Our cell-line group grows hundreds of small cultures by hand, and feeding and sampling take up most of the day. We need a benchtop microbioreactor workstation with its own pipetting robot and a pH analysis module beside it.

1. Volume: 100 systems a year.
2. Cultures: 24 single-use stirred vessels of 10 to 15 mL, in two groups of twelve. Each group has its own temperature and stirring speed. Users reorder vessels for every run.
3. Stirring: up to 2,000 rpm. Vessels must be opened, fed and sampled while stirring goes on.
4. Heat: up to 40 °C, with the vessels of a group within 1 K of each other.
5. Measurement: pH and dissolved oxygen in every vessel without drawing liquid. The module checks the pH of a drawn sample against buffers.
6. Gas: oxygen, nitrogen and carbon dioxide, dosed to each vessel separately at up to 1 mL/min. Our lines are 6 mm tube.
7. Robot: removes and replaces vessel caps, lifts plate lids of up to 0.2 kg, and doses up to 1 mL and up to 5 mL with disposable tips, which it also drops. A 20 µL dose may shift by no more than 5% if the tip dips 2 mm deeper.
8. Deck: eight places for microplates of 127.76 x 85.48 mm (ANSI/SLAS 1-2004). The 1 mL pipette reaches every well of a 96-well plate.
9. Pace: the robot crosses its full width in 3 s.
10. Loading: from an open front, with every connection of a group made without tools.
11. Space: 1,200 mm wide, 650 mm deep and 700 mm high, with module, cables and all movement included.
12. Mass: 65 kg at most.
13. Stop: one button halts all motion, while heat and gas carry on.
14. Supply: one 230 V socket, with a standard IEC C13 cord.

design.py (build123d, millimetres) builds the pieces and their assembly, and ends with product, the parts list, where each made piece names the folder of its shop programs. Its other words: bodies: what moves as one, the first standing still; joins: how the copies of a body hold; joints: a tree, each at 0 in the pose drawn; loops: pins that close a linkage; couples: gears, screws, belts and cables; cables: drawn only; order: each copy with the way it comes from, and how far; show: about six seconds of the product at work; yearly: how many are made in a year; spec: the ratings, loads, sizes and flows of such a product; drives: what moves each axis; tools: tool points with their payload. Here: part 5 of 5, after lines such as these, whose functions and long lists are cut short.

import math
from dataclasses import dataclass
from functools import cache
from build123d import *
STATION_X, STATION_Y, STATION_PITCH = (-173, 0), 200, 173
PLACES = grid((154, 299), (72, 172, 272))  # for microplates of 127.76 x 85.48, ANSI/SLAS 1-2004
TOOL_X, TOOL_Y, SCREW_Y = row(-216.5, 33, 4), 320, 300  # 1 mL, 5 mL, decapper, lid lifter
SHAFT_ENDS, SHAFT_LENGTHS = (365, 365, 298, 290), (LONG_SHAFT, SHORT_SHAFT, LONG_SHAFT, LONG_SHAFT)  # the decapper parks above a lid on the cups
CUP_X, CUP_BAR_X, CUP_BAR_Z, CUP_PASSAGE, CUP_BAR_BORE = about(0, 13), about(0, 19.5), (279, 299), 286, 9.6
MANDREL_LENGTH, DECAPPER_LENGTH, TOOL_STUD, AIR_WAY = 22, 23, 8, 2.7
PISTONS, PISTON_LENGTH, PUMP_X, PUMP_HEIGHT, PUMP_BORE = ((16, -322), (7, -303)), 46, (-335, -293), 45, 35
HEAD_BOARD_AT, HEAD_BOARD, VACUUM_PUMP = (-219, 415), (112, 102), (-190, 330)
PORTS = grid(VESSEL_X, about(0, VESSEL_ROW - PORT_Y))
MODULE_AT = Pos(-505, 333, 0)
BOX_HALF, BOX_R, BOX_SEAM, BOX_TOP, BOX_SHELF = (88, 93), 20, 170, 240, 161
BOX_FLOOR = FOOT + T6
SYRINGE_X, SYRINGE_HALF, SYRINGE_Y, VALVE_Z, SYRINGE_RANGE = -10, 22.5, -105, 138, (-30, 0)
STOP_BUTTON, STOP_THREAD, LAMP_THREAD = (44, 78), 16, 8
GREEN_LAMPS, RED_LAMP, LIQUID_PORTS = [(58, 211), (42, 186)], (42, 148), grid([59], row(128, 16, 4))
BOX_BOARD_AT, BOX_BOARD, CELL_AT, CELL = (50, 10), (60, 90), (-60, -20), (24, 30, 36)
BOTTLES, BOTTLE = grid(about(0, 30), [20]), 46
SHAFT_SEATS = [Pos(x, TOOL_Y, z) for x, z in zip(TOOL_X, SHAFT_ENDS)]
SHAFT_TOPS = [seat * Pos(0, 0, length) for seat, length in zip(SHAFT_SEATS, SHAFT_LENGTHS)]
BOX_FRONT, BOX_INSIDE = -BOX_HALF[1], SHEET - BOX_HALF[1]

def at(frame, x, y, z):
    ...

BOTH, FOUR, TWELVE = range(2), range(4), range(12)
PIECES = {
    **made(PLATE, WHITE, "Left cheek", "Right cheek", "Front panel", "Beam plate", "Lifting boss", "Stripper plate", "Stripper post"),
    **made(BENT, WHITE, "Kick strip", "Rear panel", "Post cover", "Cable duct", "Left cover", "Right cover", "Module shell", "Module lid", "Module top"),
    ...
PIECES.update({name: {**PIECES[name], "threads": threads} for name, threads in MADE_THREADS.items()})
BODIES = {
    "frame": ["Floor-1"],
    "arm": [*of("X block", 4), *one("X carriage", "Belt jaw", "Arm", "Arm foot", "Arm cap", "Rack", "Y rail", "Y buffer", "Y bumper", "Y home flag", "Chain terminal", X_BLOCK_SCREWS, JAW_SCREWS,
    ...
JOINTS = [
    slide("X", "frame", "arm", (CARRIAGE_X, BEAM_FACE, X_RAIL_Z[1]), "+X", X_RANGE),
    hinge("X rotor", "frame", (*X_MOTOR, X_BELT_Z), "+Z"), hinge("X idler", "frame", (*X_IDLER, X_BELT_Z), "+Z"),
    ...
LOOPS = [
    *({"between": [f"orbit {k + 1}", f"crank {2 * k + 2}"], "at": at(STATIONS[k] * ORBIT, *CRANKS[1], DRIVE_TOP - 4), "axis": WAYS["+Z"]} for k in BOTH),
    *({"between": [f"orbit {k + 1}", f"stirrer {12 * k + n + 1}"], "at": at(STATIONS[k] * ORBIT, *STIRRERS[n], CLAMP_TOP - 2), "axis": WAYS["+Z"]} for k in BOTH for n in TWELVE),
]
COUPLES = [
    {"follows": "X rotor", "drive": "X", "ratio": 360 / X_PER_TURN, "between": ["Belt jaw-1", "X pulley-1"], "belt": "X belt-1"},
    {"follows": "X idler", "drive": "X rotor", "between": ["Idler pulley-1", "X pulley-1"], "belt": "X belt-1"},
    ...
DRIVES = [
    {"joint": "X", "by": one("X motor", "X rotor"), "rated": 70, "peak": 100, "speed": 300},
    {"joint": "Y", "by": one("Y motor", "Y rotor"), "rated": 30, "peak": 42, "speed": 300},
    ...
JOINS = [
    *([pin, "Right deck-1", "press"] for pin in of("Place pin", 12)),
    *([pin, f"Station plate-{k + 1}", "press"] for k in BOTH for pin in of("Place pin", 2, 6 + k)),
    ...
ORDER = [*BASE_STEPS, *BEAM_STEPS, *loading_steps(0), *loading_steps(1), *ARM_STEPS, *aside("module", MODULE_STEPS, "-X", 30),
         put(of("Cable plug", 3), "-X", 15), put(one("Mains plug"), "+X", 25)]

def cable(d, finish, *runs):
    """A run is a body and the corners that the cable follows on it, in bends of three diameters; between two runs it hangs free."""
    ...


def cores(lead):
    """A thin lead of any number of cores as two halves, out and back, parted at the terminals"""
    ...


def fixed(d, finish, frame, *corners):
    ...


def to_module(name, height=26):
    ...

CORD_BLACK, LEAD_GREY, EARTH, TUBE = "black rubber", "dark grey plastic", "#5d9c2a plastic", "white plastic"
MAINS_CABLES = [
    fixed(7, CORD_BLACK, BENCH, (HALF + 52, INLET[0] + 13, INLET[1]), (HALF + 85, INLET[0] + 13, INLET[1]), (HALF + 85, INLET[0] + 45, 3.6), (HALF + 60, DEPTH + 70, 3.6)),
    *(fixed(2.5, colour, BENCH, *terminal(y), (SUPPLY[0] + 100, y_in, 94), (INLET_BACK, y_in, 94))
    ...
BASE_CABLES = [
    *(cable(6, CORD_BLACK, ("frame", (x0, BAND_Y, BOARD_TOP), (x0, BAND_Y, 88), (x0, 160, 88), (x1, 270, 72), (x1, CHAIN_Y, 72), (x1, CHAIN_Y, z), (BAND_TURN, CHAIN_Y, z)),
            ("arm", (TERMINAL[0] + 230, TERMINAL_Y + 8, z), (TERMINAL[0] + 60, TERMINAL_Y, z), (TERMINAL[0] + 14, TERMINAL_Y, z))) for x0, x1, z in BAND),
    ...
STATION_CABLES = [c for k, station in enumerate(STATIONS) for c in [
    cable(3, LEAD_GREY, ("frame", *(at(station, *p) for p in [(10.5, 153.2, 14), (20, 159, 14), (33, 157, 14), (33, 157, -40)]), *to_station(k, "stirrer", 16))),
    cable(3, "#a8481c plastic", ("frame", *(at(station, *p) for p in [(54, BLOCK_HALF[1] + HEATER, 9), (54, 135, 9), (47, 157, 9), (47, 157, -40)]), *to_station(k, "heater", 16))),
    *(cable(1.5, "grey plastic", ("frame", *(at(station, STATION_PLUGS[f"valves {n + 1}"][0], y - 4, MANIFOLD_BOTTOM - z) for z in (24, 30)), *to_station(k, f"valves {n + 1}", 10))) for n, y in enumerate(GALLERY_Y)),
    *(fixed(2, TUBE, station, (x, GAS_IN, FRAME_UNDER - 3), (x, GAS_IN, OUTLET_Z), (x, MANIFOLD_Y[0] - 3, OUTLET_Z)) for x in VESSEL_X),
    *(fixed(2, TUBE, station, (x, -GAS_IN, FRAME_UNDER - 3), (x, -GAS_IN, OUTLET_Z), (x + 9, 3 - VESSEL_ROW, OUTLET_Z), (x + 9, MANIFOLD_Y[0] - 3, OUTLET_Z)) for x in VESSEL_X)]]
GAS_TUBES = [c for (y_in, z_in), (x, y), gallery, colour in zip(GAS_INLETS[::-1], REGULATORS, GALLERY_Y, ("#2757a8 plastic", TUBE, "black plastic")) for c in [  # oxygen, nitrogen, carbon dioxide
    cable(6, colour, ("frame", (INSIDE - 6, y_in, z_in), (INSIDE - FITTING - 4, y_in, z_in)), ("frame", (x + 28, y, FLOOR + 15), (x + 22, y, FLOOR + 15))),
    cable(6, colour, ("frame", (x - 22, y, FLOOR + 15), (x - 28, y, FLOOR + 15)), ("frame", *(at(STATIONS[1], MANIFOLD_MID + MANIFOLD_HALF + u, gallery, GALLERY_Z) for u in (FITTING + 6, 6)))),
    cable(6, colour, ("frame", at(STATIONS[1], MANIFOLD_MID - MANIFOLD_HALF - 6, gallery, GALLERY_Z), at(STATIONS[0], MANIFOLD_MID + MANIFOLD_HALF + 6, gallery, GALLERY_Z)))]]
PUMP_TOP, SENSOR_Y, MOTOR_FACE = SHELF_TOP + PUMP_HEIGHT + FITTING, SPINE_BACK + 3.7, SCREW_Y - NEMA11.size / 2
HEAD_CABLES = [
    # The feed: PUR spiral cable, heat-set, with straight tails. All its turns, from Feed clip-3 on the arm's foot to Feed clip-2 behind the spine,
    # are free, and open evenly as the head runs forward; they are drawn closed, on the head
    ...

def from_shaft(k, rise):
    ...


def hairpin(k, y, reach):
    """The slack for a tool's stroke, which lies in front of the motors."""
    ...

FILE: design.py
AIR_TUBES = [  # polyurethane; the 1 mL pipette's is thick-walled, 4 x 1, to keep its air cushion small; the others are 4 x 2.5
    cable(4, CORD_BLACK, from_shaft(0, 1), ("head", (-293, 314, 584), (-284, 308, 606), (-244, 298, 612), (-226, 290, 610)),
          ("head", (-176, 250, 535), (-176, 250, 487), (-384, 268, 487), (-384, 272, 530), (-345, 282, 552), (PISTONS[1][1], SCREW_Y, 552), (PISTONS[1][1], SCREW_Y, PUMP_TOP - 8))),
    cable(4, CORD_BLACK, from_shaft(1, 2), ("head", *hairpin(1, 226, 70), (-300, 228, 495), (PISTONS[0][1], 274, 554), (PISTONS[0][1], SCREW_Y, 554), (PISTONS[0][1], SCREW_Y, PUMP_TOP - 8))),
    *(cable(4, CORD_BLACK, from_shaft(k, 2), ("head", *hairpin(k, y, -105), (x, 238, 495), (x, 238, 390), (x, 252, 372), (x, 252, VACUUM_PUMP[1] + 24)))
      for k, x, y in ((2, VACUUM_PUMP[0] - 12, 236), (3, VACUUM_PUMP[0] - 4, 231)))]

LAMP_BACK, PORT_BACK, PORT_FRONT, CELL_Z = BOX_FRONT + 14, BOX_FRONT + 12, BOX_FRONT - 9, BOX_FLOOR + CELL[2] - 17
MODULE_CABLES = [
    *(fixed(2, LEAD_GREY, MODULE_AT, (x, LAMP_BACK, z), *[(x, -68, z), (x - 75, -68, z), (x - 75, -55, z)] * (z > BOX_SEAM), (lane, -55, z), (lane, -55, 110), *to_module(f"lamp {k + 1}"))
      for k, ((x, z), lane) in enumerate(zip([*GREEN_LAMPS, RED_LAMP], (56, 50, 44)))),  # the lid's lamps have slack to lift it
    fixed(3, CORD_BLACK, MODULE_AT, (STOP_BUTTON[0], BOX_FRONT + 30, STOP_BUTTON[1]), (STOP_BUTTON[0], -45, STOP_BUTTON[1]), *to_module("stop", 42)),
    fixed(4, CORD_BLACK, MODULE_AT, (SYRINGE_X, 18, 66), (SYRINGE_X, 36, 66), *to_module("pump", 30)),
    fixed(2.5, CORD_BLACK, MODULE_AT, (*CELL_AT, BOX_FLOOR + CELL[2] + 55), (*CELL_AT, 132), (CELL_AT[0], 30, 132), (22, 30, 100), *to_module("electrode", 40)),
    # The valve draws either buffer, or a sample through the cell; the sample line goes on the lowest port.
    fixed(2, TUBE, MODULE_AT, (SYRINGE_X - 26, SYRINGE_Y, VALVE_Z), (SYRINGE_X - 36, SYRINGE_Y, VALVE_Z), (SYRINGE_X - 30, -119, 114), (30, -119, 112), (LIQUID_PORTS[1][0], -116, LIQUID_PORTS[1][1]),
          (LIQUID_PORTS[1][0], PORT_FRONT, LIQUID_PORTS[1][1])),
    fixed(2, TUBE, MODULE_AT, (SYRINGE_X + 26, SYRINGE_Y, VALVE_Z), (SYRINGE_X + 40, SYRINGE_Y, VALVE_Z), (LIQUID_PORTS[2][0], -114, LIQUID_PORTS[2][1]), (LIQUID_PORTS[2][0], PORT_FRONT, LIQUID_PORTS[2][1])),
    fixed(2, TUBE, MODULE_AT, (SYRINGE_X, SYRINGE_Y, VALVE_Z + 26), (SYRINGE_X, SYRINGE_Y, 172), (30, -112, 168), (LIQUID_PORTS[3][0], -114, LIQUID_PORTS[3][1]), (LIQUID_PORTS[3][0], PORT_FRONT, LIQUID_PORTS[3][1])),
    fixed(2, TUBE, MODULE_AT, (LIQUID_PORTS[2][0], PORT_BACK, LIQUID_PORTS[2][1]), (LIQUID_PORTS[2][0], -68, LIQUID_PORTS[2][1]), (24, -68, 157), (CELL_AT[0], -68, 157), (CELL_AT[0], -68, CELL_Z), (CELL_AT[0], CELL_AT[1] - 22, CELL_Z)),
    fixed(2, TUBE, MODULE_AT, (CELL_AT[0], CELL_AT[1] + 22, CELL_Z), (CELL_AT[0], 48, CELL_Z), (16, 48, 104), (70, -50, 104), (LIQUID_PORTS[0][0], -68, LIQUID_PORTS[0][1]), (LIQUID_PORTS[0][0], PORT_BACK, LIQUID_PORTS[0][1])),
    *(fixed(2, TUBE, MODULE_AT, (x, PORT_BACK, z), (x, -62, z), (lane, -48, z), (lane, -48, 235), (*bottle, 235), (*bottle, BOX_SHELF + 8))
      for (x, z), lane, bottle in zip(LIQUID_PORTS[1::2], (47, 52), BOTTLES))]

CABLES = MAINS_CABLES + GAS_TUBES + AIR_TUBES + [
    core for lead in BASE_CABLES + STATION_CABLES + HEAD_CABLES + MODULE_CABLES for core in (cores(lead) if lead["d"] < 4 and lead["finish"] != TUBE else [lead])]

STIR = ("stirrer drive 1", "stirrer drive 2")
VISIT = {"X": STATION_X[1] + PORTS[2][0] - TOOL_X[2], "Y": STATION_Y + PORTS[2][1] - TOOL_Y}  # the decapper over a vessel's cap
MOVES = [
    ({**VISIT, "reader X": 227, "reader Y": -10}, 1.2), ({"Z decapper": -70, "syringe": -30}, 0.6), ({"Z decapper": 0}, 0.6),
    ({"X": PLACES[1][0] - TOOL_X[0], "Y": PLACES[1][1] - TOOL_Y, "reader X": 20, "reader Y": 10}, 1.4), ({"Z 1 mL pipette": -134}, 0.7), ({"plunger": -25}, 0.5),
    ({"Z 1 mL pipette": 0, "Z 5 mL pipette": -134, "syringe": 0}, 0.6), ({"Z 5 mL pipette": 0}, 0.5),
    ({"X": PLACES[2][0] - TOOL_X[3], "Y": PLACES[2][1] - TOOL_Y}, 0.7), ({"Z lid lifter": -125}, 0.6), ({"Z lid lifter": 0}, 0.5),
    ({"X": 0, "Y": 0, "plunger": 0}, 1.0)]

FLOWS = [{"of": "air", "bar": 0.5, "bore": 2, "in": at(SHAFT_TOPS[k], 0, 0, 2), "out": at(SHAFT_SEATS[k], 0, 0, 2 - MANDREL_LENGTH)} for k in BOTH]  # through the two pipettes

product = {
    "name": "Automated microbioreactor workstation with Cartesian pipetting robot",
    "yearly": 100,
    "pieces": PIECES,
    "bodies": BODIES,
    "joins": JOINS,
    "joints": JOINTS,
    "loops": LOOPS,
    "couples": COUPLES,
    "drives": DRIVES,
    "tools": [{"on": "Small mandrel-1", "at": (TOOL_X[0], TOOL_Y, SHAFT_ENDS[0] - MANDREL_LENGTH), "payload_kg": 0.002},
              {"on": "Large mandrel-1", "at": (TOOL_X[1], TOOL_Y, SHAFT_ENDS[1] - MANDREL_LENGTH), "payload_kg": 0.008},
              {"on": "Cup bar-1", "at": (TOOL_X[3], TOOL_Y, CUP_BAR_Z[0]), "payload_kg": 0.2}],
    "cables": CABLES,
    "order": ORDER,
    "show": [{"move": {**move, **{name: 360 * (n + 1) for name in STIR}}, "seconds": seconds} for n, (move, seconds) in enumerate(MOVES)],
    "spec": {"grams": 55000, "volts": 230, "watts": 400, "flows": FLOWS},
}
